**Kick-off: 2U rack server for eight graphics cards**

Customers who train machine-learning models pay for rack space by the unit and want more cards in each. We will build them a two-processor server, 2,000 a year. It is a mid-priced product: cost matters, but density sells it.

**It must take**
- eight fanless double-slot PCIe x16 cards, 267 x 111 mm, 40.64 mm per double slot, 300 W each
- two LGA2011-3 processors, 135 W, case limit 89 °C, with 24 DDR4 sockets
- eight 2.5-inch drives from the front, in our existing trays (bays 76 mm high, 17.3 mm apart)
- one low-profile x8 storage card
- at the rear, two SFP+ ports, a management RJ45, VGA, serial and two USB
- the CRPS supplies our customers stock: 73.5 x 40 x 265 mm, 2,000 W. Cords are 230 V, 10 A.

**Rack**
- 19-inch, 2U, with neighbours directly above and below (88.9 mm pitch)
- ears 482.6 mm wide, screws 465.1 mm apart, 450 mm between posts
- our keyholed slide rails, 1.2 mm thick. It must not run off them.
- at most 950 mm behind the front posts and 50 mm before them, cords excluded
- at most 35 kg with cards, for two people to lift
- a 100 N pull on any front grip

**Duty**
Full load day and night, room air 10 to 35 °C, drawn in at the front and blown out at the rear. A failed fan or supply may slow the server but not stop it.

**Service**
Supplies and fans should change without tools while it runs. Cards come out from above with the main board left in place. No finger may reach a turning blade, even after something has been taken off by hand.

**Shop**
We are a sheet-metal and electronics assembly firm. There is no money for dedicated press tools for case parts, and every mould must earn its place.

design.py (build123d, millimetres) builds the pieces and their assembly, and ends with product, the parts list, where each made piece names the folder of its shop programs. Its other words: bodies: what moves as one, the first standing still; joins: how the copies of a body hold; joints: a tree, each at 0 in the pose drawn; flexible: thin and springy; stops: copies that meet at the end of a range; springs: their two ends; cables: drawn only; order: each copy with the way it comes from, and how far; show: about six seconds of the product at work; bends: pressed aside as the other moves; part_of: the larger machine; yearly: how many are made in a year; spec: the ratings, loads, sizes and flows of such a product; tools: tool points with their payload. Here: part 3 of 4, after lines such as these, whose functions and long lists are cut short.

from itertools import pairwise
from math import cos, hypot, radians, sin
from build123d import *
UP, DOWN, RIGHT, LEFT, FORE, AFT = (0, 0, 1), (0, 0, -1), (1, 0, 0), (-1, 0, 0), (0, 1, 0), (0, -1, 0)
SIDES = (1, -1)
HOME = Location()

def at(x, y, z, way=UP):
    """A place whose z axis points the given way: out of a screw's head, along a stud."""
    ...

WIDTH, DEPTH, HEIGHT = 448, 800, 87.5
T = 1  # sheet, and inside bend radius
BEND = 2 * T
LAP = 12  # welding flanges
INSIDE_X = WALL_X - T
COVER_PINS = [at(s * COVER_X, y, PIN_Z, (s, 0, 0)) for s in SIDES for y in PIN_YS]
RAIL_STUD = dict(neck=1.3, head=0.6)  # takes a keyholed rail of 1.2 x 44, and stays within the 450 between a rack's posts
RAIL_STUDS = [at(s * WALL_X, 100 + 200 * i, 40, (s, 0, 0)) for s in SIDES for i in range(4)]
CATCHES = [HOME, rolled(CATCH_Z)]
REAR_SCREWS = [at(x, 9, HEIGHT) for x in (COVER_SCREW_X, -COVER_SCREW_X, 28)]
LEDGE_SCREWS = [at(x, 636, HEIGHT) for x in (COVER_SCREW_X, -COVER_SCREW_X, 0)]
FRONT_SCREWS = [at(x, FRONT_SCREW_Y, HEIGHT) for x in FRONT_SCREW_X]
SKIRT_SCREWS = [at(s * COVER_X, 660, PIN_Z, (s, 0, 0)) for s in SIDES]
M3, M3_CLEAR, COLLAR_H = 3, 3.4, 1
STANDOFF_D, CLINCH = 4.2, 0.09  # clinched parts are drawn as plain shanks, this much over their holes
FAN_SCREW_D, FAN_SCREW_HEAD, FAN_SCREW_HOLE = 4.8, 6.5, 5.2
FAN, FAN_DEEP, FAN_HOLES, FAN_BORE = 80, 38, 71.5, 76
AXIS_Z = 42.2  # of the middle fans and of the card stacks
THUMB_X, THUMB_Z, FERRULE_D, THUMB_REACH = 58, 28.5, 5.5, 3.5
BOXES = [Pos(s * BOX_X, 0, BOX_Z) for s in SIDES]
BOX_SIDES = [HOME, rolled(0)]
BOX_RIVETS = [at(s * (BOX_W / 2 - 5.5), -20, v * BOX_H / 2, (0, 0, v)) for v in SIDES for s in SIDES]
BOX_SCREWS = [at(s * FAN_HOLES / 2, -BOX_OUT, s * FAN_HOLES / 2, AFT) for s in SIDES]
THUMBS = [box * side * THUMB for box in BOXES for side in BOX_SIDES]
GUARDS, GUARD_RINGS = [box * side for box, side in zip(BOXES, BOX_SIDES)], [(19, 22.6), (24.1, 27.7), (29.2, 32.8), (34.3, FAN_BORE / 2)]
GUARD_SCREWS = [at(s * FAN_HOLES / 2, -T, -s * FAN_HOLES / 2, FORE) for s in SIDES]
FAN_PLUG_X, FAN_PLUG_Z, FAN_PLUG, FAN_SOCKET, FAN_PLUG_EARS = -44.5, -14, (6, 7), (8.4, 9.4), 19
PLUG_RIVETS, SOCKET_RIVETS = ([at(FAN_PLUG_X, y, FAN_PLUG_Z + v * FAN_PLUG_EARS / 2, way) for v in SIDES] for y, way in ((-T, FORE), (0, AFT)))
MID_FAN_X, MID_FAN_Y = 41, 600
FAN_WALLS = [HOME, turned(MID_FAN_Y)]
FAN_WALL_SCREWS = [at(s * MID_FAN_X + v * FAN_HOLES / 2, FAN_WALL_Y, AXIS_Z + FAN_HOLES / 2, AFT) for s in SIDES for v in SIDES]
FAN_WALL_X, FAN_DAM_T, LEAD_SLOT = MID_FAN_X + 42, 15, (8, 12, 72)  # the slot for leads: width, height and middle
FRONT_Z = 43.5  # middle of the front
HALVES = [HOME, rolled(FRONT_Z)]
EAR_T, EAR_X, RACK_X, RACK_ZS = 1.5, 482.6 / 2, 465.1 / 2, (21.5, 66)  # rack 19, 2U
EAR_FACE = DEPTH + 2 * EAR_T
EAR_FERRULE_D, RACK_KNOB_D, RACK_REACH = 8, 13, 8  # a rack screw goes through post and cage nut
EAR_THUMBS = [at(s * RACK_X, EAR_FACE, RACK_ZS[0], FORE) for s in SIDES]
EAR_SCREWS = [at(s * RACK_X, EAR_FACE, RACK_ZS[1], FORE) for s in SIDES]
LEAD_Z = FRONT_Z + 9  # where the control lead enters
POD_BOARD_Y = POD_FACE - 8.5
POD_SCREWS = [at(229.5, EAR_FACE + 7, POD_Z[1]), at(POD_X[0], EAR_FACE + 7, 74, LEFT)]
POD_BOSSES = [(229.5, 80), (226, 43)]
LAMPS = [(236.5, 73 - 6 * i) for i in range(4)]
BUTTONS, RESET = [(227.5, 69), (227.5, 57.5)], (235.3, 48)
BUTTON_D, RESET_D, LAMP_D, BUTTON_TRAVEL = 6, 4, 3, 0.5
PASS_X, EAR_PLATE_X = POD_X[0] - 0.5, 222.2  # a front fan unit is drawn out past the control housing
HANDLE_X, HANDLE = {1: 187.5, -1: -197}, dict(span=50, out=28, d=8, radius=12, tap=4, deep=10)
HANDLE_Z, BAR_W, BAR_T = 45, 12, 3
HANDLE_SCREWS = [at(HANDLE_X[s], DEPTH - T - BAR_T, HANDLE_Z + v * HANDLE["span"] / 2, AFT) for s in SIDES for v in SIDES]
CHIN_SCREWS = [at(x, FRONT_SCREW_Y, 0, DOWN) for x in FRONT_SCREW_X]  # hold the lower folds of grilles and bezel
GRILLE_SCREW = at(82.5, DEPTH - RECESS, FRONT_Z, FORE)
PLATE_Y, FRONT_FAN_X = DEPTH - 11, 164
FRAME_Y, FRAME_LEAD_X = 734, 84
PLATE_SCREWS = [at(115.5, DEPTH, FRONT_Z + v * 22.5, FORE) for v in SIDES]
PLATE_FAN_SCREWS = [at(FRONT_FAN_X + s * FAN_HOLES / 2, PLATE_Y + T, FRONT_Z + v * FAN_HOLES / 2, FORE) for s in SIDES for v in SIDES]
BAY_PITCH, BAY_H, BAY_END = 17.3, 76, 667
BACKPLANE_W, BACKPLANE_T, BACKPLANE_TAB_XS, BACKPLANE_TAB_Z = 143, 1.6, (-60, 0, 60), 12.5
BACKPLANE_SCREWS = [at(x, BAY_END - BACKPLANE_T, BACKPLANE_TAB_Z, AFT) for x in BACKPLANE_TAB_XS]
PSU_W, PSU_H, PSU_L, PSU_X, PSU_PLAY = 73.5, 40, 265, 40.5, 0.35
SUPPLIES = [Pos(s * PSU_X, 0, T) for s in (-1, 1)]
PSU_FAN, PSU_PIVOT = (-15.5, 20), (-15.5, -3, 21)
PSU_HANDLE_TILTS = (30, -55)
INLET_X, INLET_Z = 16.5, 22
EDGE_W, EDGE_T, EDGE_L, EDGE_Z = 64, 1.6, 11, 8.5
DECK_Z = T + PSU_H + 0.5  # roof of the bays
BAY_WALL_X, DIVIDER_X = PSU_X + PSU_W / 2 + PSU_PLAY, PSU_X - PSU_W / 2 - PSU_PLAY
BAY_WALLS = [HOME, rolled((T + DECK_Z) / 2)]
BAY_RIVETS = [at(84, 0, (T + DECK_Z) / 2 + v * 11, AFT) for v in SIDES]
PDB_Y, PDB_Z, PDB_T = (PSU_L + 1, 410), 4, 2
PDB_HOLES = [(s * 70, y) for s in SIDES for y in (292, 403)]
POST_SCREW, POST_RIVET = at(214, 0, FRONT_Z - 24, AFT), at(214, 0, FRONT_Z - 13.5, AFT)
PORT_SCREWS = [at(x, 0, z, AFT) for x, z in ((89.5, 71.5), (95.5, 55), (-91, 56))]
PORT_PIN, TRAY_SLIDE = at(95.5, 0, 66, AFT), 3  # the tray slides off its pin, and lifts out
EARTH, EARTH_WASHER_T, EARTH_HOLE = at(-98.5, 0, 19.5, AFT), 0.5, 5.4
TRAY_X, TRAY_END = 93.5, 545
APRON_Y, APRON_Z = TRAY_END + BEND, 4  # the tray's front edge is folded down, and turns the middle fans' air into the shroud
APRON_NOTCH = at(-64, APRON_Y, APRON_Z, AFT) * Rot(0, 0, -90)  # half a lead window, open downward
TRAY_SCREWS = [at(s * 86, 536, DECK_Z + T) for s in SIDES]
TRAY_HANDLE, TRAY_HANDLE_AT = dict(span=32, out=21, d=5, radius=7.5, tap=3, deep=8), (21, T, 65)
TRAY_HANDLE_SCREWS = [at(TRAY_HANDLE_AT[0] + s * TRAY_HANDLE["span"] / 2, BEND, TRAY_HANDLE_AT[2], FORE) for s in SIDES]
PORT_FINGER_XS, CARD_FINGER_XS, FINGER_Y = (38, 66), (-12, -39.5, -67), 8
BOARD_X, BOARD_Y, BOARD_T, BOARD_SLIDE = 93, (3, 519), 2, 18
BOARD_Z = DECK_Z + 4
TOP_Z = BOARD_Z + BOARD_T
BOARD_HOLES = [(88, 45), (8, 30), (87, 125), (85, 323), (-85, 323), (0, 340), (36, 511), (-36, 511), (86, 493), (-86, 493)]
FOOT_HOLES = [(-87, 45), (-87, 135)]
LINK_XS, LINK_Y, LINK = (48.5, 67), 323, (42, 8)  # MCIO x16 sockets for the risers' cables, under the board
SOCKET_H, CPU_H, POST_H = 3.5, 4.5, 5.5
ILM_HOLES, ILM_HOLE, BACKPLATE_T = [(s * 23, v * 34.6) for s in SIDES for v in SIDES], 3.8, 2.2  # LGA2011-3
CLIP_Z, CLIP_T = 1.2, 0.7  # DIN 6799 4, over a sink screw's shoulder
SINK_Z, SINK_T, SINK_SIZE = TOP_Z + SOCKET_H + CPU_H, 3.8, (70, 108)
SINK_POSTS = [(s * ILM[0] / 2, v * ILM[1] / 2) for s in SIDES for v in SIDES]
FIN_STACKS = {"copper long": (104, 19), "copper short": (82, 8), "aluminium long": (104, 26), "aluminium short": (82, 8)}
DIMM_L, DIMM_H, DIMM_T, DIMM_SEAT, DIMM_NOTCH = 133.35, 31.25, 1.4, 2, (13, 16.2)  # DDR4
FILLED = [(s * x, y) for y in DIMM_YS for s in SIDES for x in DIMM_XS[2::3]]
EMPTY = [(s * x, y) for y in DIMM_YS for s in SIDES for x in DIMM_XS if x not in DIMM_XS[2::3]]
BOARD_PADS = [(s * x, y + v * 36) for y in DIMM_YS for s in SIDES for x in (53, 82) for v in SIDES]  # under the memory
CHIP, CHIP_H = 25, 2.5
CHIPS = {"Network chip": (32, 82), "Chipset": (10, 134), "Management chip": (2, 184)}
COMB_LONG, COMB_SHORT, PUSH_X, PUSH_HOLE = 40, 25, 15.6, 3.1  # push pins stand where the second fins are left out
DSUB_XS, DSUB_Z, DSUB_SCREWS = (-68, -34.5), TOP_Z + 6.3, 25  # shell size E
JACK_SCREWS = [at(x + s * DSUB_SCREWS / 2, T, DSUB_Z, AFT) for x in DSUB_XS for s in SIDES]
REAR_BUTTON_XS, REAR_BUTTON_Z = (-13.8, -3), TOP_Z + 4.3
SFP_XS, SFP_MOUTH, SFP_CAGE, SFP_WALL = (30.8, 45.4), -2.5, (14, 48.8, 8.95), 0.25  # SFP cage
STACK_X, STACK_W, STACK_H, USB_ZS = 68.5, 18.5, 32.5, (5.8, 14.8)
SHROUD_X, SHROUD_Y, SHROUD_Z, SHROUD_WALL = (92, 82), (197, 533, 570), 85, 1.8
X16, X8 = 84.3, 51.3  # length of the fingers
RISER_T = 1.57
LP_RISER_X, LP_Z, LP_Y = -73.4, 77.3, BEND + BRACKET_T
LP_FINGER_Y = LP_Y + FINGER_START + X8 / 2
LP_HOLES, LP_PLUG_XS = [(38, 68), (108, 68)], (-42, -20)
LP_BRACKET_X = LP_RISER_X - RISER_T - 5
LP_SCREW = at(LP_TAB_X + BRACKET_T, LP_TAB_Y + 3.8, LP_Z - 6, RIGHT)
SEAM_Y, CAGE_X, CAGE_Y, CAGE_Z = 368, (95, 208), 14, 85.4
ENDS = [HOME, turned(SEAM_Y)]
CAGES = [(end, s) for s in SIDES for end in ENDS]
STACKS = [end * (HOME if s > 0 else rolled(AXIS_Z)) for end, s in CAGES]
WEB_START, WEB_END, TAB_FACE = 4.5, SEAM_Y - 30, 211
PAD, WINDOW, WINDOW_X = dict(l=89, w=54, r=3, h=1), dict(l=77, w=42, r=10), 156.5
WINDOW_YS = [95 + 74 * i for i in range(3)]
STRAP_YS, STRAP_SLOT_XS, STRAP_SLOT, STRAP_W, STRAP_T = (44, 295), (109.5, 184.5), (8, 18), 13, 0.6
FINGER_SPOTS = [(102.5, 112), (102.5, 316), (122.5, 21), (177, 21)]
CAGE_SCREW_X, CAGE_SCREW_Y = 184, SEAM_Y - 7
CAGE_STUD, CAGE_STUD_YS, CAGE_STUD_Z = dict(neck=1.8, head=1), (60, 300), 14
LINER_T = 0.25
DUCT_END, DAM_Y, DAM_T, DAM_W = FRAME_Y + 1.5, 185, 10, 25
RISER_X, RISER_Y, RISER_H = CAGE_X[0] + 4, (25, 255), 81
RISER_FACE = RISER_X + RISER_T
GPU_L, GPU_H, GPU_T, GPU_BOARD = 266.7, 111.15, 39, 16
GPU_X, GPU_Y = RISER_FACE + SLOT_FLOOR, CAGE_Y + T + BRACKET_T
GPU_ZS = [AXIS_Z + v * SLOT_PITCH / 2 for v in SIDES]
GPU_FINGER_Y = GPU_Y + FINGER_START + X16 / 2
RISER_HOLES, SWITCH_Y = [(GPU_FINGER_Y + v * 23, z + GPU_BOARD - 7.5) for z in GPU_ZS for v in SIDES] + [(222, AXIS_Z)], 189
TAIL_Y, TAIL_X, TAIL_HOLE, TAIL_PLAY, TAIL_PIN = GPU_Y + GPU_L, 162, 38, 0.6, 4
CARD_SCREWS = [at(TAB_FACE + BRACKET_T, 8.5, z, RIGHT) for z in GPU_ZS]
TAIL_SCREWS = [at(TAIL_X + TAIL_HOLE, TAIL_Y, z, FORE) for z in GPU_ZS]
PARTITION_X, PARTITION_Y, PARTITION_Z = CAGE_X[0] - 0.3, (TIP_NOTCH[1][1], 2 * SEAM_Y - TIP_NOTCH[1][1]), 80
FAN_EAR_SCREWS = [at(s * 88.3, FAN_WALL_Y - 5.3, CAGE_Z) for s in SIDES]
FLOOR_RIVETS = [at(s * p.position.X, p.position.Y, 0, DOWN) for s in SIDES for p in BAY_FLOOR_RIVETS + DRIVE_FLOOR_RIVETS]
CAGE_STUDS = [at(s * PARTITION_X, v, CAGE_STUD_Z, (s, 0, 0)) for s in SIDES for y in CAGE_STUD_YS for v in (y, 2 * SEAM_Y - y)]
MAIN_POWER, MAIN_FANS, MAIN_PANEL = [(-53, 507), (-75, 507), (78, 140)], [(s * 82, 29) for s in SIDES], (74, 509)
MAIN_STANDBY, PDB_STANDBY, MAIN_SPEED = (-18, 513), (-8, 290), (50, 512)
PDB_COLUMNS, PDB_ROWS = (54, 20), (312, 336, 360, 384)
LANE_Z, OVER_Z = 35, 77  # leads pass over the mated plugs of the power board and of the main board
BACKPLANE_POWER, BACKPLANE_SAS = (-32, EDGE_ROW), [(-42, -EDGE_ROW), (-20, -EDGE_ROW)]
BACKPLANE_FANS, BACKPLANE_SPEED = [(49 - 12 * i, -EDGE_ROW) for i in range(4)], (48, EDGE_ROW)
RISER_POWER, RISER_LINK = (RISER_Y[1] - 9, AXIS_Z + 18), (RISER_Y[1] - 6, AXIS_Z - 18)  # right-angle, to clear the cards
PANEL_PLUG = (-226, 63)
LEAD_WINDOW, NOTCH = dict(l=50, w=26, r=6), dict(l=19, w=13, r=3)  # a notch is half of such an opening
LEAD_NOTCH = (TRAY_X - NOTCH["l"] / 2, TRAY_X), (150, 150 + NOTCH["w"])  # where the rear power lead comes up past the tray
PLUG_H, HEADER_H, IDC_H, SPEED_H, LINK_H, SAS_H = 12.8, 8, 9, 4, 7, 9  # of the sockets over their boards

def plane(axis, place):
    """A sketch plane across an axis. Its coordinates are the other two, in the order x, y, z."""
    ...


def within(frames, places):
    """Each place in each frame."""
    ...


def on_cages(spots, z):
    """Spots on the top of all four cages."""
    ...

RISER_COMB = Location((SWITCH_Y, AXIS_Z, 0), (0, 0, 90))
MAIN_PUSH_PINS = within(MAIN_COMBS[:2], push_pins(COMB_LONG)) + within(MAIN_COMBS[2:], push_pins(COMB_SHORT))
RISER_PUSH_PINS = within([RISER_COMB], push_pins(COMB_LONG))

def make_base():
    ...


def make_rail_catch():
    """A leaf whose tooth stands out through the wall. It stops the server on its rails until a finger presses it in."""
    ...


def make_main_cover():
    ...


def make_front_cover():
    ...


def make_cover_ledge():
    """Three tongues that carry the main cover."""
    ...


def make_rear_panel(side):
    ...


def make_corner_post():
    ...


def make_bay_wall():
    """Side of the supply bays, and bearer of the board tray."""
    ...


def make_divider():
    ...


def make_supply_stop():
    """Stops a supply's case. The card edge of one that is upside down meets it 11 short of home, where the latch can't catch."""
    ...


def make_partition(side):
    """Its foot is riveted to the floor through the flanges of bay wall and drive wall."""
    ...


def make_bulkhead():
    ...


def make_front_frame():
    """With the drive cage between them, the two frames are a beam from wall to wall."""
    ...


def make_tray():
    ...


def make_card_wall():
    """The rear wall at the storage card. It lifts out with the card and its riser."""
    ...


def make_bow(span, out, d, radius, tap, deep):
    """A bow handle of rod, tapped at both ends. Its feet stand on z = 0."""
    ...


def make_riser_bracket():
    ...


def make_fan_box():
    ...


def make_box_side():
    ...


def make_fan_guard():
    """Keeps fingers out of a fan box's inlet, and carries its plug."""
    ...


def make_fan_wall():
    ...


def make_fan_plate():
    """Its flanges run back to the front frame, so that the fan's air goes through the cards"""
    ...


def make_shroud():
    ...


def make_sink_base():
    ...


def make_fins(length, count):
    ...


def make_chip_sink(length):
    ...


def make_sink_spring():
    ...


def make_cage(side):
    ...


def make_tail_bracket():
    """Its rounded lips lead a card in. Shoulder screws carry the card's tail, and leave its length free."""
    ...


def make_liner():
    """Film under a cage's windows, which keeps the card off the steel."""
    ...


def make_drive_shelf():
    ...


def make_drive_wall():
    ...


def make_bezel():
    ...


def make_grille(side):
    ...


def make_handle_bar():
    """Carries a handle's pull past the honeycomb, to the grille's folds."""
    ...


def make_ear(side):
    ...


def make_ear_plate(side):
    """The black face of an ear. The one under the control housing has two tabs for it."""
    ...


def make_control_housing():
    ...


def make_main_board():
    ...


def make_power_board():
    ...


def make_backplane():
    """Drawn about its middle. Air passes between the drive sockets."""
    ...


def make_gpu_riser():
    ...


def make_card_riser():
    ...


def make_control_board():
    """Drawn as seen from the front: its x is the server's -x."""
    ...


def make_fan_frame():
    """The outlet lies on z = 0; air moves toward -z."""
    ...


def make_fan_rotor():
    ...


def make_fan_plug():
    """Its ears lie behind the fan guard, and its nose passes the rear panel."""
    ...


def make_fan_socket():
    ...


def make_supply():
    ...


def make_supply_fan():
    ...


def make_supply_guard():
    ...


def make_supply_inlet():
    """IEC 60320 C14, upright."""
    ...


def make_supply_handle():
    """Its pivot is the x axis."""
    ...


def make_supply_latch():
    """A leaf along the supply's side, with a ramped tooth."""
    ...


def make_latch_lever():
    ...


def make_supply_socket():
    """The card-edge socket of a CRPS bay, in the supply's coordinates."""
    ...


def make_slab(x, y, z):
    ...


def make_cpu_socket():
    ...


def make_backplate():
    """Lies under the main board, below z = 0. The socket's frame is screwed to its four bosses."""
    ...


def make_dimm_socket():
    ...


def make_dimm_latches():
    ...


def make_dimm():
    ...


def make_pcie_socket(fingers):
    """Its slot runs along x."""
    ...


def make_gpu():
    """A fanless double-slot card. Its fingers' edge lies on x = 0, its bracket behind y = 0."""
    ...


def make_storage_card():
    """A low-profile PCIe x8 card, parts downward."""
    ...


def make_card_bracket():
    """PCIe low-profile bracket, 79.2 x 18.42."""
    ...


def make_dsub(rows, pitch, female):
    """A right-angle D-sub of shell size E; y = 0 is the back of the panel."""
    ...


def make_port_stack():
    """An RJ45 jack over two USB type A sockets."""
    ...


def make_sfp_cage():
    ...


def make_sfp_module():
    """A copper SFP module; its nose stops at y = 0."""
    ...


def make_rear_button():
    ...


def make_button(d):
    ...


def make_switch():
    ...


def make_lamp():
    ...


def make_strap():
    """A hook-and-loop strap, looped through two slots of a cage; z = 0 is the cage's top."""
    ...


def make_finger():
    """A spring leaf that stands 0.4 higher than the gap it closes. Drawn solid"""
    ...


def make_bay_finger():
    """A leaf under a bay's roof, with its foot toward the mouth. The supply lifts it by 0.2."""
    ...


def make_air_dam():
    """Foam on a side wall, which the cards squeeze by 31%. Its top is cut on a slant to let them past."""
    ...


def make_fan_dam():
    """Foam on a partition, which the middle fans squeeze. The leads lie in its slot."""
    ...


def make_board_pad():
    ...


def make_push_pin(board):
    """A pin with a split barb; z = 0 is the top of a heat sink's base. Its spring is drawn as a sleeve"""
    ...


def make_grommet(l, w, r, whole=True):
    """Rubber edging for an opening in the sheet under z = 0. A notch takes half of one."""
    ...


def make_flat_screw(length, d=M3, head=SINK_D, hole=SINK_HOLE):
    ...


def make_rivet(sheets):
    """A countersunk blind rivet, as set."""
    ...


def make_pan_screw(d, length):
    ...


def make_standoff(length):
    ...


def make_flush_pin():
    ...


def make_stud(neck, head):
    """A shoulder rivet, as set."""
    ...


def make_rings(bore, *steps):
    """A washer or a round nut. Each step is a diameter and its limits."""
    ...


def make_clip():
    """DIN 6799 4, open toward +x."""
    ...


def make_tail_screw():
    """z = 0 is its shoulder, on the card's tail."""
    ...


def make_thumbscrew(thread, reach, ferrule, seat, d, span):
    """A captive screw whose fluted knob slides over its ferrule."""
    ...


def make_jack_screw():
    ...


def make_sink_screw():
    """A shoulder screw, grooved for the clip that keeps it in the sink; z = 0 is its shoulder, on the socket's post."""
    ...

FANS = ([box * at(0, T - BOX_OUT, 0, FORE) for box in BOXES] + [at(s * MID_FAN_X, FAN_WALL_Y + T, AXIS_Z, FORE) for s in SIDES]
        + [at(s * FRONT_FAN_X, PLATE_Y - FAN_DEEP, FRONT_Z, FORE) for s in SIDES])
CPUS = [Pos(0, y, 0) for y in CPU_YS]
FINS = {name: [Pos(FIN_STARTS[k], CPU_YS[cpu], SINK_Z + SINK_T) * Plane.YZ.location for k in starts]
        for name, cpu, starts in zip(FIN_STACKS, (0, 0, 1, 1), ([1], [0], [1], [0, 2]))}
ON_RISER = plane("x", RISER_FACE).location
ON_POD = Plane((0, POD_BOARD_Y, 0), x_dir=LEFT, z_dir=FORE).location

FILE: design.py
PLACES = {
    "Rail stud": RAIL_STUDS, "Cover pin": COVER_PINS, "Jack screw": JACK_SCREWS,
    "Case screw": REAR_SCREWS + LEDGE_SCREWS + FRONT_SCREWS + SKIRT_SCREWS + CHIN_SCREWS,
    "Frame screw": within(HALVES, [POST_SCREW]) + PORT_SCREWS + TRAY_SCREWS + within(FAN_WALLS, FAN_EAR_SCREWS) + within(HALVES, [GRILLE_SCREW]),
    "Cage screw": on_cages([(CAGE_SCREW_X, CAGE_SCREW_Y)], CAGE_Z),
    "Plate screw": within(HALVES, PLATE_SCREWS), "Housing screw": POD_SCREWS,
    "Rivet": within(BOXES, BOX_RIVETS) + within(BAY_WALLS, BAY_RIVETS) + within(HALVES, [POST_RIVET]),
    "Plug rivet": within(GUARDS, PLUG_RIVETS) + within(GUARDS, SOCKET_RIVETS), "Floor rivet": FLOOR_RIVETS, "Cage stud": CAGE_STUDS,
    "Socket screw": within(CPUS, [at(x, y, TOP_Z + SOCKET_H) for x, y in ILM_HOLES]),
    "Fan screw": within(BOXES, BOX_SCREWS) + within(FAN_WALLS, FAN_WALL_SCREWS) + within(HALVES, PLATE_FAN_SCREWS) + within(GUARDS, GUARD_SCREWS),
    "Board screw": [at(x, y, TOP_Z) for x, y in BOARD_HOLES] + [at(x, y, PDB_Z + PDB_T) for x, y in PDB_HOLES],
    "Foot screw": [at(x, y, TOP_Z + T) for x, y in FOOT_HOLES],
    "Riser screw": within(STACKS, [at(RISER_FACE, y, z, RIGHT) for y, z in RISER_HOLES]) + [at(LP_RISER_X, y, z, RIGHT) for y, z in LP_HOLES],
    "Backplane screw": within(HALVES, BACKPLANE_SCREWS),
    "Card screw": within(STACKS, CARD_SCREWS) + [LP_SCREW], "Tail screw": within(STACKS, TAIL_SCREWS),
    "Ear screw": EAR_SCREWS, "Earth screw": [EARTH * Pos(0, 0, EARTH_WASHER_T)], "Handle screw": HANDLE_SCREWS, "Tray handle screw": TRAY_HANDLE_SCREWS,
    "Panel screw": [at(x, POD_BOARD_Y - BACKPLANE_T, z, AFT) for x, z in POD_BOSSES],
    "Sink screw": within(CPUS, [at(x, y, TOP_Z + POST_H) for x, y in SINK_POSTS]),
    "Standoff": ([at(x, y, 0) for x, y in PDB_HOLES] + [at(x, y, DECK_Z) for x, y in BOARD_HOLES + FOOT_HOLES]
                 + within(STACKS, [at(CAGE_X[0], y, z, RIGHT) for y, z in RISER_HOLES])),
    "Riser standoff": [at(LP_BRACKET_X, y, z, RIGHT) for y, z in LP_HOLES],
    "Plate standoff": within(HALVES, [p * Pos(0, 0, PLATE_Y - DEPTH) for p in PLATE_SCREWS]),
}


def copies(part, places):
    return [place * part for place in places]


if __name__ == "__main__":
    flat_screw, rivet = make_flat_screw(4), make_rivet(2)

    pan_screws = {length: make_pan_screw(M3, length) for length in (3, 4, 5, 6, 8)}
    notches = [Pos(TRAY_X, sum(LEAD_NOTCH[1]) / 2, DECK_Z + T), *within(HALVES, [at(CAGE_X[0] + T, DUCT_END, FRONT_Z, RIGHT) * Rot(0, 0, 180)])]
    dimm_socket, dimm_latches, chip = make_dimm_socket(), make_dimm_latches(), make_slab(CHIP, CHIP, CHIP_H)
    filled, empty = ([Pos(x, y, TOP_Z) for x, y in spots] for spots in (FILLED, EMPTY))
    chips = [Pos(x, y, TOP_Z) for x, y in CHIPS.values()]
    switch_chips = within(STACKS, [ON_RISER * RISER_COMB])
    windows = [at(x, SEAM_Y, (T + DECK_Z) / 2, RIGHT) for x in (BAY_WALL_X + T, PARTITION_X)]
    buttons, reset = [ON_POD * Pos(-x, z) for x, z in BUTTONS], ON_POD * Pos(-RESET[0], RESET[1])
    supply_fan = at(PSU_FAN[0], 0, PSU_FAN[1], AFT)
    sfps = [Pos(x, SFP_MOUTH, TOP_Z) for x in SFP_XS]
    assembly = Compound(children=[
        HOME * make_base(),  # Base-1
        HOME * make_main_cover(),  # Main cover-1
        HOME * make_front_cover(),  # Front cover-1
        HOME * make_cover_ledge(),  # Cover ledge-1
        HOME * make_rear_panel(1),  # Right rear panel-1
        HOME * make_rear_panel(-1),  # Left rear panel-1
        *copies(make_corner_post(), HALVES),  # Corner post
        *copies(make_bay_wall(), BAY_WALLS),  # Bay wall
        HOME * make_divider(),  # Bay divider-1
        HOME * make_supply_stop(),  # Supply stop-1
        HOME * make_partition(1),  # Right partition-1
        HOME * make_partition(-1),  # Left partition-1
        *copies(make_bulkhead(), ENDS),  # Bulkhead
        *copies(make_front_frame(), HALVES),  # Front frame
        *copies(make_rail_catch(), CATCHES),  # Rail catch
        HOME * make_tray(),  # Board tray-1
        HOME * make_card_wall(),  # Card wall-1
        at(*TRAY_HANDLE_AT, AFT) * make_bow(**TRAY_HANDLE),  # Tray handle-1
        HOME * make_riser_bracket(),  # Riser bracket-1
        *copies(make_fan_box(), BOXES),  # Fan box
        *copies(make_box_side(), within(BOXES, BOX_SIDES)),  # Fan box side
        *copies(make_fan_guard(), GUARDS),  # Fan guard
        *copies(make_fan_plug(), GUARDS),  # Fan plug
        *copies(make_fan_socket(), GUARDS),  # Fan socket
        *copies(make_fan_wall(), FAN_WALLS),  # Fan wall
        *copies(make_fan_plate(), HALVES),  # Fan plate
        *copies(make_fan_frame(), FANS),  # Fan frame
        *copies(make_fan_rotor(), FANS),  # Fan rotor
        HOME * make_shroud(),  # Air shroud-1
        *copies(make_sink_base(), within(CPUS, [Pos(0, 0, SINK_Z)])),  # Heat sink base
        *copies(make_fins(*FIN_STACKS["copper long"]), FINS["copper long"]),  # Long copper fins
        *copies(make_fins(*FIN_STACKS["copper short"]), FINS["copper short"]),  # Short copper fins
        *copies(make_fins(*FIN_STACKS["aluminium long"]), FINS["aluminium long"]),  # Long aluminium fins
        *copies(make_fins(*FIN_STACKS["aluminium short"]), FINS["aluminium short"]),  # Short aluminium fins
        *copies(make_sink_spring(), within(CPUS, [Pos(x, y, SINK_Z + SINK_T) for x, y in SINK_POSTS])),  # Sink spring
        *copies(make_chip_sink(COMB_LONG), within(chips[:2] + switch_chips, [Pos(0, 0, CHIP_H)])),  # Chip heat sink
        chips[2] * Pos(0, 0, CHIP_H) * make_chip_sink(COMB_SHORT),  # Short heat sink-1
        *copies(make_push_pin(BOARD_T), within([Pos(0, 0, TOP_Z + CHIP_H)], MAIN_PUSH_PINS)),  # Push pin
        *copies(make_push_pin(RISER_T), within(within(STACKS, [ON_RISER * Pos(0, 0, CHIP_H)]), RISER_PUSH_PINS)),  # Riser push pin
        *copies(make_cage(1), ENDS),  # Right cage
        *copies(make_cage(-1), ENDS),  # Left cage
        *copies(make_tail_bracket(), on_cages([(TAIL_X, TAIL_Y + TAIL_PLAY)], 0)),  # Tail bracket
        *copies(make_liner(), on_cages([(WINDOW_X, WINDOW_YS[1])], CAGE_Z - T - PAD["h"] - LINER_T)),  # Cage liner
        *copies(make_drive_shelf(), HALVES),  # Drive shelf
        *copies(make_drive_wall(), HALVES),  # Drive wall
        HOME * make_bezel(),  # Bay bezel-1
        HOME * make_grille(1),  # Right grille-1
        HOME * make_grille(-1),  # Left grille-1
        *copies(make_bow(**HANDLE), [at(HANDLE_X[s], DEPTH, HANDLE_Z, FORE) * Rot(0, 0, 90) for s in SIDES]),  # Front handle
        *copies(make_handle_bar(), [at(HANDLE_X[s], DEPTH - T, HEIGHT / 2, AFT) for s in SIDES]),  # Handle bar
        HOME * make_ear(1),  # Right ear-1
        HOME * make_ear(-1),  # Left ear-1
        HOME * make_ear_plate(1),  # Right ear plate-1
        HOME * make_ear_plate(-1),  # Left ear plate-1
        HOME * make_control_housing(),  # Control housing-1
        Pos(0, 0, BOARD_Z) * make_main_board(),  # Main board-1
        Pos(0, 0, PDB_Z) * make_power_board(),  # Power board-1
        at(0, BAY_END - BACKPLANE_T, FRONT_Z, FORE) * make_backplane(),  # Backplane-1
        *copies(make_gpu_riser(), within(STACKS, [plane("x", RISER_X).location])),  # GPU riser
        plane("x", LP_RISER_X - RISER_T).location * make_card_riser(),  # Card riser-1
        ON_POD * Pos(0, 0, -BACKPLANE_T) * make_control_board(),  # Control board-1
        *copies(make_supply(), SUPPLIES),  # Power supply
        *copies(make_slab(EDGE_W, EDGE_L, EDGE_T), within(SUPPLIES, [Pos(0, PSU_L + EDGE_L / 2, EDGE_Z - EDGE_T / 2)])),  # Supply contacts
        *copies(make_supply_fan(), within(SUPPLIES, [supply_fan])),  # Supply fan
        *copies(make_supply_guard(), within(SUPPLIES, [supply_fan])),  # Supply guard
        *copies(make_supply_inlet(), within(SUPPLIES, [Pos(INLET_X, 0, INLET_Z)])),  # Supply inlet
        *copies(make_supply_handle(), [p * Pos(PSU_PIVOT) * Rot(a, 0, 0) for p, a in zip(SUPPLIES, PSU_HANDLE_TILTS)]),  # Supply handle
        *copies(make_supply_latch(), SUPPLIES),  # Supply latch
        *copies(make_latch_lever(), SUPPLIES),  # Latch lever
        *copies(make_supply_socket(), SUPPLIES),  # Supply socket
        *copies(make_cpu_socket(), within(CPUS, [Pos(0, 0, TOP_Z)])),  # Processor socket
        *copies(make_backplate(), within(CPUS, [Pos(0, 0, BOARD_Z)])),  # Backplate
        *copies(make_board_pad(), [at(x, y, DECK_Z + T, DOWN) for x, y in BOARD_PADS]),  # Board pad
        *copies(make_slab(45, 52.5, CPU_H), within(CPUS, [Pos(0, 0, TOP_Z + SOCKET_H)])),  # Processor
        chips[0] * chip,  # Network chip-1
        chips[1] * chip,  # Chipset-1
        chips[2] * chip,  # Management chip-1
        *copies(chip, switch_chips),  # Switch chip
        *copies(dimm_socket, filled),  # Blue memory socket
        *copies(dimm_socket, empty),  # Black memory socket
        *copies(dimm_latches, filled + empty),  # Memory latches
        *copies(make_dimm(), within(filled, [Pos(0, 0, DIMM_SEAT)])),  # Memory module
        *copies(make_pcie_socket(X16), within(STACKS, [ON_RISER * Pos(GPU_FINGER_Y, z + GPU_BOARD) for z in GPU_ZS])),  # GPU socket
        *copies(make_pcie_socket(X8), [Pos(LP_RISER_X - RISER_T / 2, LP_FINGER_Y, TOP_Z) * Rot(0, 0, 90), at(LP_RISER_X, LP_FINGER_Y, LP_Z, RIGHT)]),  # Card socket
        *copies(make_gpu(), within(STACKS, [Pos(GPU_X, GPU_Y, z) for z in GPU_ZS])),  # Graphics card
        HOME * make_storage_card(),  # Storage card-1

        HOME * make_card_bracket(),  # Card bracket-1
        Pos(DSUB_XS[0], BEND, DSUB_Z) * make_dsub([(5, -0.57, 2), (5, 0.57, 0), (5, -0.57, -2)], 2.29, True),  # VGA socket-1
        Pos(DSUB_XS[1], BEND, DSUB_Z) * make_dsub([(5, 0, 1.42), (4, 0, -1.42)], 2.77, False),  # Serial port-1
        Pos(STACK_X, 0, TOP_Z) * make_port_stack(),  # Port stack-1
        *copies(make_slab(11, 9, 1.8), [Pos(STACK_X, 5.5, TOP_Z + z + 0.2) for z in USB_ZS]),  # USB tongue
        *copies(make_sfp_cage(), sfps),  # SFP cage
        *copies(make_sfp_module(), sfps),  # SFP module
        *copies(make_rear_button(), [Pos(x, BEND, REAR_BUTTON_Z) for x in REAR_BUTTON_XS]),  # Rear button
        *copies(make_switch(), buttons),  # Push switch
        *copies(make_button(BUTTON_D), buttons),  # Button
        reset * make_switch(),  # Reset switch-1
        reset * make_button(RESET_D),  # Reset button-1
        *copies(make_lamp(), [ON_POD * Pos(-x, z) for x, z in LAMPS]),  # Lamp
        *copies(make_strap(), [end * Pos(s * sum(STRAP_SLOT_XS) / 2, y, CAGE_Z) * Rot(0, 0, 90 - 90 * s) for end, s in CAGES for y in STRAP_YS]),  # Lifting strap
        *copies(make_finger(), on_cages(FINGER_SPOTS, CAGE_Z) + [Pos(x, FINGER_Y, CAGE_Z) for x in PORT_FINGER_XS + CARD_FINGER_XS]),  # EMI finger
        *copies(make_bay_finger(), [Pos(p.position.X, FINGER_Y, DECK_Z) for p in SUPPLIES]),  # Bay finger
        *copies(make_fan_dam(), [Pos(s * (PARTITION_X - T), MID_FAN_Y) * Rot(0, 0, 90 - 90 * s) for s in SIDES]),  # Fan dam
        *copies(make_air_dam(), [Pos(s * INSIDE_X, y) * Rot(0, 0, 90 - 90 * s) for s in SIDES for y in (DAM_Y, 2 * SEAM_Y - DAM_Y)]),  # Air dam
        *copies(make_grommet(**LEAD_WINDOW), [wall * window for window in windows for wall in BAY_WALLS]),  # Window grommet
        *copies(make_grommet(**NOTCH), within(HALVES, [at(FRAME_LEAD_X, FRAME_Y, FRONT_Z, AFT) * Rot(0, 0, 90)])),  # Frame grommet
        *copies(make_grommet(**NOTCH, whole=False), notches),  # Notch grommet
        APRON_NOTCH * make_grommet(**LEAD_WINDOW, whole=False),  # Apron grommet-1
        *copies(make_rings(M3 + 0.1, (FERRULE_D + CLINCH, (-T, 0)), (6.5, (0, 7))), THUMBS),  # Thumbscrew ferrule
        *copies(make_thumbscrew(M3, T + THUMB_REACH, 6.5, 7, 9, (2.5, 11)), THUMBS),  # Thumbscrew
        *copies(make_rings(5.1, (EAR_FERRULE_D + CLINCH, (-2 * EAR_T, 0)), (RACK_KNOB_D, (-EAR_T, 0)), (10, (0, 16))), EAR_THUMBS),  # Rack screw ferrule
        *copies(make_thumbscrew(5, 2 * EAR_T + RACK_REACH, 10, 16, RACK_KNOB_D, (8, 22)), EAR_THUMBS),  # Rack screw
        *copies(make_stud(**RAIL_STUD), PLACES["Rail stud"]),  # Rail stud
        *copies(make_stud(**CAGE_STUD), PLACES["Cage stud"]),  # Cage stud
        *copies(make_flush_pin(), PLACES["Cover pin"]),  # Cover pin
        PORT_PIN * make_flush_pin(),  # Tray pin-1
        *copies(make_jack_screw(), PLACES["Jack screw"]),  # Jack screw
        *copies(make_flat_screw(3.5), PLACES["Case screw"]),  # Case screw
        *copies(flat_screw, PLACES["Frame screw"]),  # Frame screw
        *copies(flat_screw, PLACES["Cage screw"]),  # Cage screw
        *copies(make_flat_screw(6), PLACES["Plate screw"]),  # Plate screw
        *copies(flat_screw, PLACES["Housing screw"]),  # Housing screw
        *copies(rivet, PLACES["Rivet"]),  # Rivet
        *copies(rivet, PLACES["Plug rivet"]),  # Plug rivet
        *copies(make_rivet(3), PLACES["Floor rivet"]),  # Floor rivet
        *copies(pan_screws[8], PLACES["Socket screw"]),  # Socket screw
        *copies(make_flat_screw(12, FAN_SCREW_D, FAN_SCREW_HEAD, FAN_SCREW_HOLE), PLACES["Fan screw"]),  # Fan screw
        *copies(pan_screws[5], PLACES["Board screw"]),  # Board screw
        *copies(pan_screws[6], PLACES["Foot screw"]),  # Foot screw
        *copies(pan_screws[5], PLACES["Riser screw"]),  # Riser screw
        *copies(pan_screws[4], PLACES["Backplane screw"]),  # Backplane screw
        *copies(pan_screws[4], PLACES["Card screw"]),  # Card screw
        *copies(make_tail_screw(), PLACES["Tail screw"]),  # Tail screw
        *copies(pan_screws[3], PLACES["Ear screw"]),  # Ear screw
        *copies(make_pan_screw(4, 6), PLACES["Earth screw"]),  # Earth screw
        EARTH * make_rings(4.3, (8, (0, EARTH_WASHER_T))),  # Earth washer-1
        EARTH * at(0, 0, -T, DOWN) * make_rings(4, (EARTH_HOLE, (-0.9, 0)), (7.9, (0, 2))),  # Earth nut-1
        *copies(make_pan_screw(4, 10), PLACES["Handle screw"]),  # Handle screw
        *copies(pan_screws[6], PLACES["Tray handle screw"]),  # Tray handle screw
        *copies(make_pan_screw(2.2, 6.5), PLACES["Panel screw"]),  # Panel screw
        *copies(make_sink_screw(), PLACES["Sink screw"]),  # Sink screw
        *copies(make_clip(), within(PLACES["Sink screw"], [Pos(0, 0, CLIP_Z)])),  # Sink clip
        *copies(make_standoff(4), PLACES["Standoff"]),  # Standoff
        *copies(make_standoff(5), PLACES["Riser standoff"]),  # Riser standoff
        *copies(make_standoff(10), PLACES["Plate standoff"]),  # Plate standoff
    ])


# ---- The product
STEEL, ZINC = "galvanised steel DX51D", "zinc steel"
FAN_UNIT, PSU_UNIT = "fan 80 x 38 12 V 42 W 132 CFM 1350 Pa", "CRPS power supply 265 x 73.5 x 40, 230 V in, 12 V 2000 W out"
WATTS = 3100  # cards, processors and fans flat out
FAN_NAMES = [f"{row} {side} fan" for row in ("rear", "middle", "front") for side in ("right", "left")]


def made(*names, of=STEEL, finish=ZINC):
    return {name: {"folder": name.lower().replace(" ", "_"), "material": of, "finish": finish} for name in names}


def bought(name, finish=ZINC, material="steel DC01", grams=None, **more):
    return {"bought": name, "finish": finish, "material": material, **({"grams": grams} if grams else {}), **more}


def plastic(name, colour="black", grams=2, **more):
    return bought(name, colour + " plastic", "PBT-GF30 V0", grams, **more)


def thread(male, d, pitch, start, end):
    return {"male": male, "d": d, "pitch": pitch, "from": list(start), "to": list(end)}


def screw(name, d, pitch, start, end, **more):
    return bought(name, threads=[thread(True, d, pitch, (0, 0, start), (0, 0, end))], **more)


def named(name, *numbers):
    return [f"{name}-{n}" for n in numbers]


def run(name, first, last):
    return named(name, *range(first, last + 1))


def share(name, each, k):
    """The copies that belong to the k-th of several like units."""
    return run(name, each * (k - 1) + 1, each * k)


def joined(kind, copies, host):
    return [[copy, host, kind] for copy in copies]


def put(copies, way=UP, travel=100, **more):
    return {"put": [copies] if isinstance(copies, str) else copies, "from": list(way), "travel": travel, **more}


def drive(name, first=1, last=None, sense=1):
    """Steps that put fasteners in along their own axes."""
    ways = {}
    for n in range(first, (last or len(PLACES[name])) + 1):
        ways.setdefault(tuple(round(sense * v) for v in PLACES[name][n - 1].z_axis.direction), []).append(f"{name}-{n}")
    return [put(some, way, 12) for way, some in ways.items()]


def group(name, *steps):
    return {"group": name, "steps": list(steps)}


def fan_unit(k):
    return put([f"Fan frame-{k}", f"Fan rotor-{k}"], FORE if k < 5 else AFT, 45)


def cage_copy(k):
    return f"{'Right' if k < 3 else 'Left'} cage-{2 - k % 2}"


def cage_steps(k):
    out, n = (CAGES[k - 1][1] * (1 if k % 2 else -1), 0, 0), len(RISER_HOLES)
    riser = group(f"riser {k}", put(f"GPU riser-{k}"), put(share("GPU socket", 2, k) + [f"Switch chip-{k}"], out, 20),
                  put(f"Chip heat sink-{k + 2}", out, 20), put(share("Riser push pin", 2, k), out, 25))
    return [riser, group(
        f"cage {k}", put(cage_copy(k)), put(f"Tail bracket-{k}", DOWN), *drive("Standoff", *cage_standoffs(k)),
        put(f"Cage liner-{k}", out, 130), put(share("EMI finger", 4, k), UP, 10), {"put": share("Lifting strap", 2, k), "in_place": "threaded"},
        {"put": [f"@riser {k}"], "path": [[2.5 * out[0], 0, 0], [0, 0, -100]]}, *drive("Riser screw", n * k - n + 1, n * k), put(share("Graphics card", 2, k), out, 130),
        *drive("Card screw", 2 * k - 1, 2 * k), *drive("Tail screw", 2 * k - 1, 2 * k)), put(f"@cage {k}")]


def cage_standoffs(k):
    """The numbers of a cage's first and last standoff, which follow those of power board and main board."""
    last = len(PDB_HOLES + BOARD_HOLES + FOOT_HOLES) + k * len(RISER_HOLES)
    return last - len(RISER_HOLES) + 1, last


def partition_steps(k, side, out):
    return [group(f"partition {k}", put(f"{side} partition-1"), *drive("Cage stud", 4 * k - 3, 4 * k), put(f"Window grommet-{k + 2}", (out, 0, 0), 10),
                  put(f"Fan dam-{k}", (-out, 0, 0), 20)), {"put": [f"@partition {k}"], "path": [[0, 0, COLLAR_H + 0.5], [20 * out, 0, 0], [0, 0, 100]]}]


def sink_steps(k):
    return [group(f"heat sink {k}", put(f"Heat sink base-{k}"), *[put(c, UP, 30) for c in FIN_COPIES[k - 1]], put(share("Sink spring", 4, k), UP, 30),
                  put(share("Sink screw", 4, k), UP, 30), put(share("Sink clip", 4, k), LEFT, 12)), put(f"@heat sink {k}", UP, 40)]


def box_steps(k):
    return [group(
        f"fan box {k}", put(f"Fan box-{k}"), put(f"Fan box side-{2 * k - 1}", RIGHT, 20), put(f"Fan box side-{2 * k}", LEFT, 20),
        *drive("Rivet", 4 * k - 3, 4 * k), *[put([f"Thumbscrew ferrule-{n}", f"Thumbscrew-{n}"], AFT, 45) for n in (2 * k - 1, 2 * k)],
        fan_unit(k), *drive("Fan screw", 2 * k - 1, 2 * k),
        group(f"guard {k}", put(f"Fan guard-{k}"), put(f"Fan plug-{k}", AFT, 15), *drive("Plug rivet", 2 * k - 1, 2 * k)),
        put(f"@guard {k}", FORE, 30), *drive("Fan screw", 19 + 2 * k, 20 + 2 * k)), put(f"@fan box {k}", AFT, 20)]


def grille_steps(k, side):
    return [group(
        f"grille {k}", put(f"Fan plate-{k}"), put(share("Plate standoff", 2, k), AFT, 15), fan_unit(4 + k), *drive("Fan screw", 9 + 4 * k, 12 + 4 * k),
        put(f"Notch grommet-{k + 1}", AFT, 15),
        group(f"handle {k}", put(f"{side} grille-1"), put(f"Handle bar-{k}", AFT, 20), put(f"Front handle-{k}", FORE, 10), *drive("Handle screw", 2 * k - 1, 2 * k)),
        put(f"@handle {k}", FORE, 20), *drive("Plate screw", 2 * k - 1, 2 * k)), put(f"@grille {k}", FORE, 90)]


def supply_parts(k):
    return [f"{name}-{k}" for name in ("Power supply", "Supply contacts", "Supply fan", "Supply guard", "Supply inlet")]


def cable(d, colour, *corners, on="frame"):
    """A sleeved lead that runs from corner to corner. Cores, plugs and ties are not drawn, and ribbons are drawn round"""
    stations = []
    for a, b in pairwise(map(Vector, corners)):
        way, ease = (b - a).normalized(), min(2 * d, 0.4 * (b - a).length)
        stations += [[on, list(point), list(way)] for point in (a + way * ease, b - way * ease)]
    stations[0][1], stations[-1][1] = list(corners[0]), list(corners[-1])
    return {"d": d, "finish": colour + " plastic", "through": stations}


def power_lead(x, row, *corners):
    """Four cores of 12 V and four returns from a plug of the power board. To a card, each of 16 AWG carries 5.3 A."""
    return cable(7, "yellow", (x, PDB_ROWS[row], PDB_Z + PDB_T + PLUG_H), (x, PDB_ROWS[row], LANE_Z), *corners)


def cage_leads(end, s):
    """Through the windows of bay wall and partition: power for two cards and their riser, and the riser's x16 link. They reach a lifted cage."""
    def on(*points):
        return [(end * Pos(s * x, y, z)).position for x, y, z in points]

    def window(lane, z):
        return on((72, WEB_END + 4 + 7 * lane, z), (110, WEB_END + 4 + 7 * lane, z))

    def riser(spot):
        x, z = RISER_FACE + 4, AXIS_Z + s * (spot[1] - AXIS_Z)
        return on((118, WEB_END + 4, AXIS_Z), (185, WEB_END + 4, (AXIS_Z + z) / 2), (185, WEB_END - 14, (AXIS_Z + z) / 2), (x, TAIL_Y + 15, z), (x, RISER_Y[1], z))

    side, rear = round(on((1, SEAM_Y, 0))[0].X), end == HOME
    ends = [on((114, WEB_END - 6, z), (211, TAIL_Y + 25, z), (211, TAIL_Y, z)) for z in GPU_ZS] + [riser(RISER_POWER)]
    link = [(side * LINK_XS[not rear], LINK_Y, z) for z in (BOARD_Z - LINK_H, 24)]
    return [*[power_lead(side * PDB_COLUMNS[rear], n, *on((64, WEB_END + 4 + 7 * (n + 1), LANE_Z)), *window(n + 1, 27), *last) for n, last in enumerate(ends)],
            cable(5, "black", *link, *on((68, LINK_Y + 8, 20)), *window(1, 19), *riser(RISER_LINK))]


def plugged(spot, height, over):
    """The last two corners of a lead that comes down on a socket of the main board."""
    return (*spot, over), (*spot, TOP_Z + height)


def behind_backplane(spot, height, out):
    """The first two corners of a lead that leaves a socket on the back of the backplane."""
    return [(spot[0], BAY_END - BACKPLANE_T - y, FRONT_Z - spot[1]) for y in (height, height + out)]


def through_duct(s, z):
    """Corners of a lead that passes a front frame and the notch of a fan plate, toward its fan."""
    return [(s * x, y, z) for x, y in ((FRAME_LEAD_X, FRAME_Y - 15), (FRAME_LEAD_X, DUCT_END + 5), (CAGE_X[0] + 9, DUCT_END + 5))]


def under_shroud(outside, inside, y, z):
    """Corners of a lead that dips under the shroud's side, past the tray's end."""
    return [(outside, y, z), (outside, y, DECK_Z), (inside, y, DECK_Z), (inside, y, z)]


def through_apron(aside, z, *uppers):
    """Corners of a lead that passes the notch of the tray's apron, and rises in front of it through each (x, z)."""
    x = APRON_NOTCH.position.X + aside
    return [(x, APRON_Y - 30, z)] + [(u, APRON_Y + 10, v) for u, v in ((x, z), *uppers)]

def harness():
    turn, gap, notch = TRAY_END + 8, 89.5, [sum(limits) / 2 for limits in LEAD_NOTCH]  # past the tray's end, and beside the fan wall
    slot, outside = LEAD_SLOT[2], PASS_X + 1.7
    leads = [lead for cage in CAGES for lead in cage_leads(*cage)]
    leads += [power_lead(s * PDB_COLUMNS[1], 3, *through_apron(5 * s, 17, (spot[0], OVER_Z)), *plugged(spot, PLUG_H, OVER_Z))
              for s, spot in zip(SIDES, MAIN_POWER)]
    leads += [power_lead(PDB_COLUMNS[0], 3, (66, PDB_ROWS[3], LANE_Z), (70, PDB_ROWS[3], 14), (notch[0], PDB_ROWS[3], 14), (*notch, 14), (*notch, OVER_Z),
                         *plugged(MAIN_POWER[2], PLUG_H, OVER_Z)),
              power_lead(-PDB_COLUMNS[0], 3, *through_apron(-5, 8, (-gap, 20), (-gap, slot)), (-gap, 636, slot),
                         *behind_backplane(BACKPLANE_POWER, PLUG_H, 17)[::-1]),
              cable(4, "grey", (*PDB_STANDBY, PDB_Z + PDB_T + IDC_H), (*PDB_STANDBY, 25), (0, PDB_ROWS[0], 25), (0, PDB_Y[1], 25),
                    *through_apron(5, 8, (MAIN_STANDBY[0], 66)), *plugged(MAIN_STANDBY, IDC_H, 66)),
              cable(3, "grey", (-PANEL_PLUG[0], POD_BOARD_Y - 5.9, PANEL_PLUG[1]), (-PANEL_PLUG[0], EAR_FACE + 8, LEAD_Z), (222.6, EAR_FACE, LEAD_Z),
                    (222.6, DEPTH - 3, LEAD_Z), (outside, DEPTH - 4, LEAD_Z), (outside, DUCT_END + 3, LEAD_Z), (CAGE_X[1], DUCT_END + 3, LEAD_Z),
                    *through_duct(1, FRONT_Z - 2)[::-1], (gap + 2, 660, slot - 4), *under_shroud(gap + 2, MAIN_PANEL[0], turn, slot - 4),
                    *plugged(MAIN_PANEL, IDC_H, slot - 4)),
              cable(3, "grey", *behind_backplane(BACKPLANE_SPEED, SPEED_H, 20), (gap - 2, 640, 14), (gap - 2, 636, slot - 4),
                    *under_shroud(gap - 2, MAIN_SPEED[0], turn + 4, slot - 4), *plugged(MAIN_SPEED, SPEED_H, slot - 4))]
    for k, s in enumerate(SIDES):
        def in_box(x, y):
            return tuple((GUARDS[k] * Pos(x, y, FAN_PLUG_Z)).position)

        socket, side, over = in_box(FAN_PLUG_X - FAN_SOCKET[0] / 2, 9), PARTITION_X - 1.6, PARTITION_Z + 4.2 - 2.6 * k
        leads += [cable(3, "black", *plugged(MAIN_FANS[k], HEADER_H, 64)[::-1], (s * gap, 11.5, 64), (s * gap, 11.5, 30), (s * 91.5, 2.8, 30),
                        (s * 99, 2.8, 30), (s * 100, 9, socket[2]), socket),
                  cable(3, "black", in_box(FAN_PLUG_X, -LAP), in_box(FAN_PLUG_X, -24), in_box(-FAN / 2, -24), on=f"fan box {k + 1}"),
                  cable(3, "black", *behind_backplane(BACKPLANE_FANS[k], HEADER_H, 20), (s * (gap - 4), 637, 58), (s * (gap - 4), MID_FAN_Y + 10, 58),
                        (s * (MID_FAN_X + FAN / 2), MID_FAN_Y + 10, 58)),
                  cable(3, "black", *behind_backplane(BACKPLANE_FANS[k + 2], HEADER_H, 14), (s * (gap - 6), 645, 78), *through_duct(s, FRONT_Z + 2),
                        (s * 108, 780, 20), (s * 108, 745, 70), (s * 112, 770, 56), (s * (FRONT_FAN_X - FAN / 2), 770, 56)),  # with slack to draw the fan out
                  cable(2.5, "white", *[(LP_PLUG_XS[k], LP_Y + y, LP_Z - 5) for y in (160, 168 - 3 * k)], (80, LP_Y + 168 - 3 * k, over),
                        (side, LP_Y + 178 - 3 * k, over), (side, SHROUD_Y[1] + 3, over), (gap + 1, turn, slot + 4 - 3 * k),
                        (gap + 1, 630 + 3 * k, slot + 4 - 3 * k), *behind_backplane(BACKPLANE_SAS[k], SAS_H, 25 - 3 * k)[::-1])]
    return leads


def joint(name, kind, on, place, axis, span=None, **more):
    return {"name": name, "type": kind, "on": on, "moves": name, "at": list(place), "axis": list(axis), **({"range": list(span)} if span else {}), **more}


FLAT_SCREW = screw("undercut countersunk screw M3 x 4", M3, 0.5, -0.75, -4)
UNDONE = 360 * (THUMB_REACH + 0.25) / 0.5
ON_MAIN_BOARD = (run("Processor socket", 1, 2) + run("Blue memory socket", 1, 8) + run("Black memory socket", 1, 16) + run("SFP cage", 1, 2)
                 + run("Rear button", 1, 2) + [f"{name}-1" for name in (*CHIPS, "Card socket", "VGA socket", "Serial port", "Port stack")])
PARTITIONS = ["Right partition-1", "Left partition-1"]
FIN_COPIES = [["Long copper fins-1", "Short copper fins-1"], ["Long aluminium fins-1", *run("Short aluminium fins", 1, 2)]]

product = {
    "name": "2U rack server for eight GPUs",
    "yearly": 2000,
    "pieces": {
        **made("Base", "Main cover", "Front cover", "Cover ledge", "Right rear panel", "Left rear panel", "Corner post", "Bay wall", "Bay divider",
               "Bulkhead", "Board tray", "Card wall", "Riser bracket", "Fan box", "Fan box side", "Fan wall", "Fan plate", "Right cage", "Left cage",
               "Tail bracket", "Drive shelf", "Drive wall", "Right ear", "Left ear", "Right partition", "Left partition", "Front frame",
               "Supply stop", "Fan guard"),
        "Rail catch": {"folder": "rail_catch", "material": "stainless steel 304", "finish": "steel", "flexible": True},
        **made("Bay bezel", "Right grille", "Left grille", "Right ear plate", "Left ear plate", of="steel DC01", finish="black paint"),
        **made("Handle bar", of="structural steel S355", finish="black paint"),
        **made("Tray handle", of="mild steel S235", finish="blackened steel"), **made("Front handle", of="mild steel S235", finish="chrome"),
        **made("Air shroud", "Cage liner", of="PC V0", finish="clear"), **made("Control housing", of="PC-ABS V0", finish="black plastic"),
        **made("Heat sink base", "Long copper fins", "Short copper fins", of="copper", finish="copper"),
        **made("Long aluminium fins", "Short aluminium fins", of="aluminium 1050-H14", finish="nickel"),
        **made("Chip heat sink", "Short heat sink", of="aluminium 6063-T6", finish="aluminium"),
        **made("Sink spring", of="spring steel", finish="steel"),
        # The boards carry power and management. Data lanes are left out
        **made("Main board", "Power board", "Backplane", "GPU riser", "Card riser", "Control board", of="FR4", finish="#1b3568 plastic"),
        "Fan frame": plastic(FAN_UNIT, grams=150), "Fan rotor": plastic(FAN_UNIT, grams=80),
        "Fan plug": plastic("blind-mate panel plug, 4 contacts 5 A"), "Fan socket": plastic("blind-mate panel socket, 4 contacts 5 A, float 1"),
        "Power supply": bought(PSU_UNIT, grams=1150), "Supply fan": plastic(PSU_UNIT, grams=40), "Supply guard": bought(PSU_UNIT, "chrome", grams=4),
        "Supply contacts": bought(PSU_UNIT, "brass", "copper", 5),
        "Supply inlet": plastic(PSU_UNIT, grams=10), "Supply handle": bought(PSU_UNIT, "chrome", grams=4),
        "Supply latch": bought(PSU_UNIT, material="stainless spring steel 301", grams=4, flexible=True), "Latch lever": plastic(PSU_UNIT, "#9a2560"),
        "Supply socket": plastic("CRPS card-edge socket 2 x 25, 200 A", grams=15),
        "Processor socket": bought("LGA2011-3 socket with narrow frame", "steel", grams=120,
                                   threads=[thread(False, 4, 0.7, (x, y, POST_H), (x, y, 0.3)) for x, y in SINK_POSTS]),
        "Backplate": bought("LGA2011-3 narrow backplate with insulating film", "steel", grams=85,
                            threads=[thread(False, M3, 0.5, (x, y, BOARD_T - 0.2), (x, y, -BACKPLATE_T)) for x, y in ILM_HOLES]),
        "Board pad": {"bought": "FOOT 10x3"}, "Sink clip": {"bought": "DIN6799 4"}, "Socket screw": {"bought": "ISO7045 M3x8"},
        **{name: bought("nylon push pin 3 with spring", "white plastic", "PA6", 0.3, flexible=True) for name in ("Push pin", "Riser push pin")},
        # The socket's load plate and levers, and the paste between processor and heat sink, are not drawn
        "Processor": bought("processor chip LGA2011-3 135 W", "nickel", "copper", 50),
        "Network chip": plastic("dual 10 Gb network controller chip 5 W"), "Chipset": plastic("platform controller chip 6.5 W"),
        "Management chip": plastic("management controller chip 2.5 W"), "Switch chip": plastic("48-lane PCIe switch chip 8 W"),
        "Blue memory socket": plastic("DDR4 DIMM socket, 288 contacts", "#1d2f9a", 9), "Black memory socket": plastic("DDR4 DIMM socket, 288 contacts", grams=9),
        "Memory latches": plastic("DDR4 DIMM socket, 288 contacts", "white", 1), "Memory module": plastic("DDR4 registered DIMM 16 GB 4 W", "#2f4a34", 18),
        "GPU socket": plastic("PCIe x16 socket", grams=9), "Card socket": plastic("PCIe x8 socket", grams=6),
        "Graphics card": bought("fanless double-slot PCIe graphics card 267 x 111, 12 V 300 W", "dark grey paint", "aluminium 6063-T6", 1050,
                                threads=[thread(False, M3, 0.5, *[(TAIL_X - GPU_X + s * TAIL_HOLE, GPU_L - y, 0) for y in (0, 7)]) for s in SIDES]),
        "Storage card": plastic("low-profile PCIe x8 SAS controller card 10 W", "#3f7046", 110),
        "Card bracket": bought("low-profile PCIe x8 SAS controller card 10 W", "nickel", grams=10),
        **{name: bought(kind, finish, grams=9, **more, threads=[thread(False, M3, 0.5, *[(s * DSUB_SCREWS / 2, y, 0) for y in (0, 6)]) for s in SIDES])
           for name, kind, finish, more in (("VGA socket", "D-sub HD15 socket, right angle", "#2b3fb0 plastic", {}),
                                            ("Serial port", "D-sub 9 plug, right angle", "nickel", {"inside": "black plastic"}))},
        "Port stack": bought("RJ45 jack over two USB 3 type A sockets", "nickel", grams=16, inside="black plastic"),
        "USB tongue": plastic("RJ45 jack over two USB 3 type A sockets", "#1f4fb5", 0.3),
        "SFP cage": bought("SFP+ cage with connector", "nickel", grams=6),
        "SFP module": bought("SFP copper RJ45 transceiver module 1 W", "nickel", "zinc", 20, inside="black plastic"),
        "Rear button": plastic("right-angle tact switch 7 x 7", "grey", 0.6),  # its plunger moves, but is drawn fixed
        "Push switch": plastic("tact switch 6 x 6 with 6 mm cap", grams=0.3), "Button": plastic("tact switch 6 x 6 with 6 mm cap", "light grey", 0.1),
        "Reset switch": plastic("tact switch 6 x 6 with 4 mm cap", grams=0.3), "Reset button": plastic("tact switch 6 x 6 with 4 mm cap", grams=0.1),
        "Lamp": bought("green LED 3 mm on a spacer", "clear", "PC", 0.2),
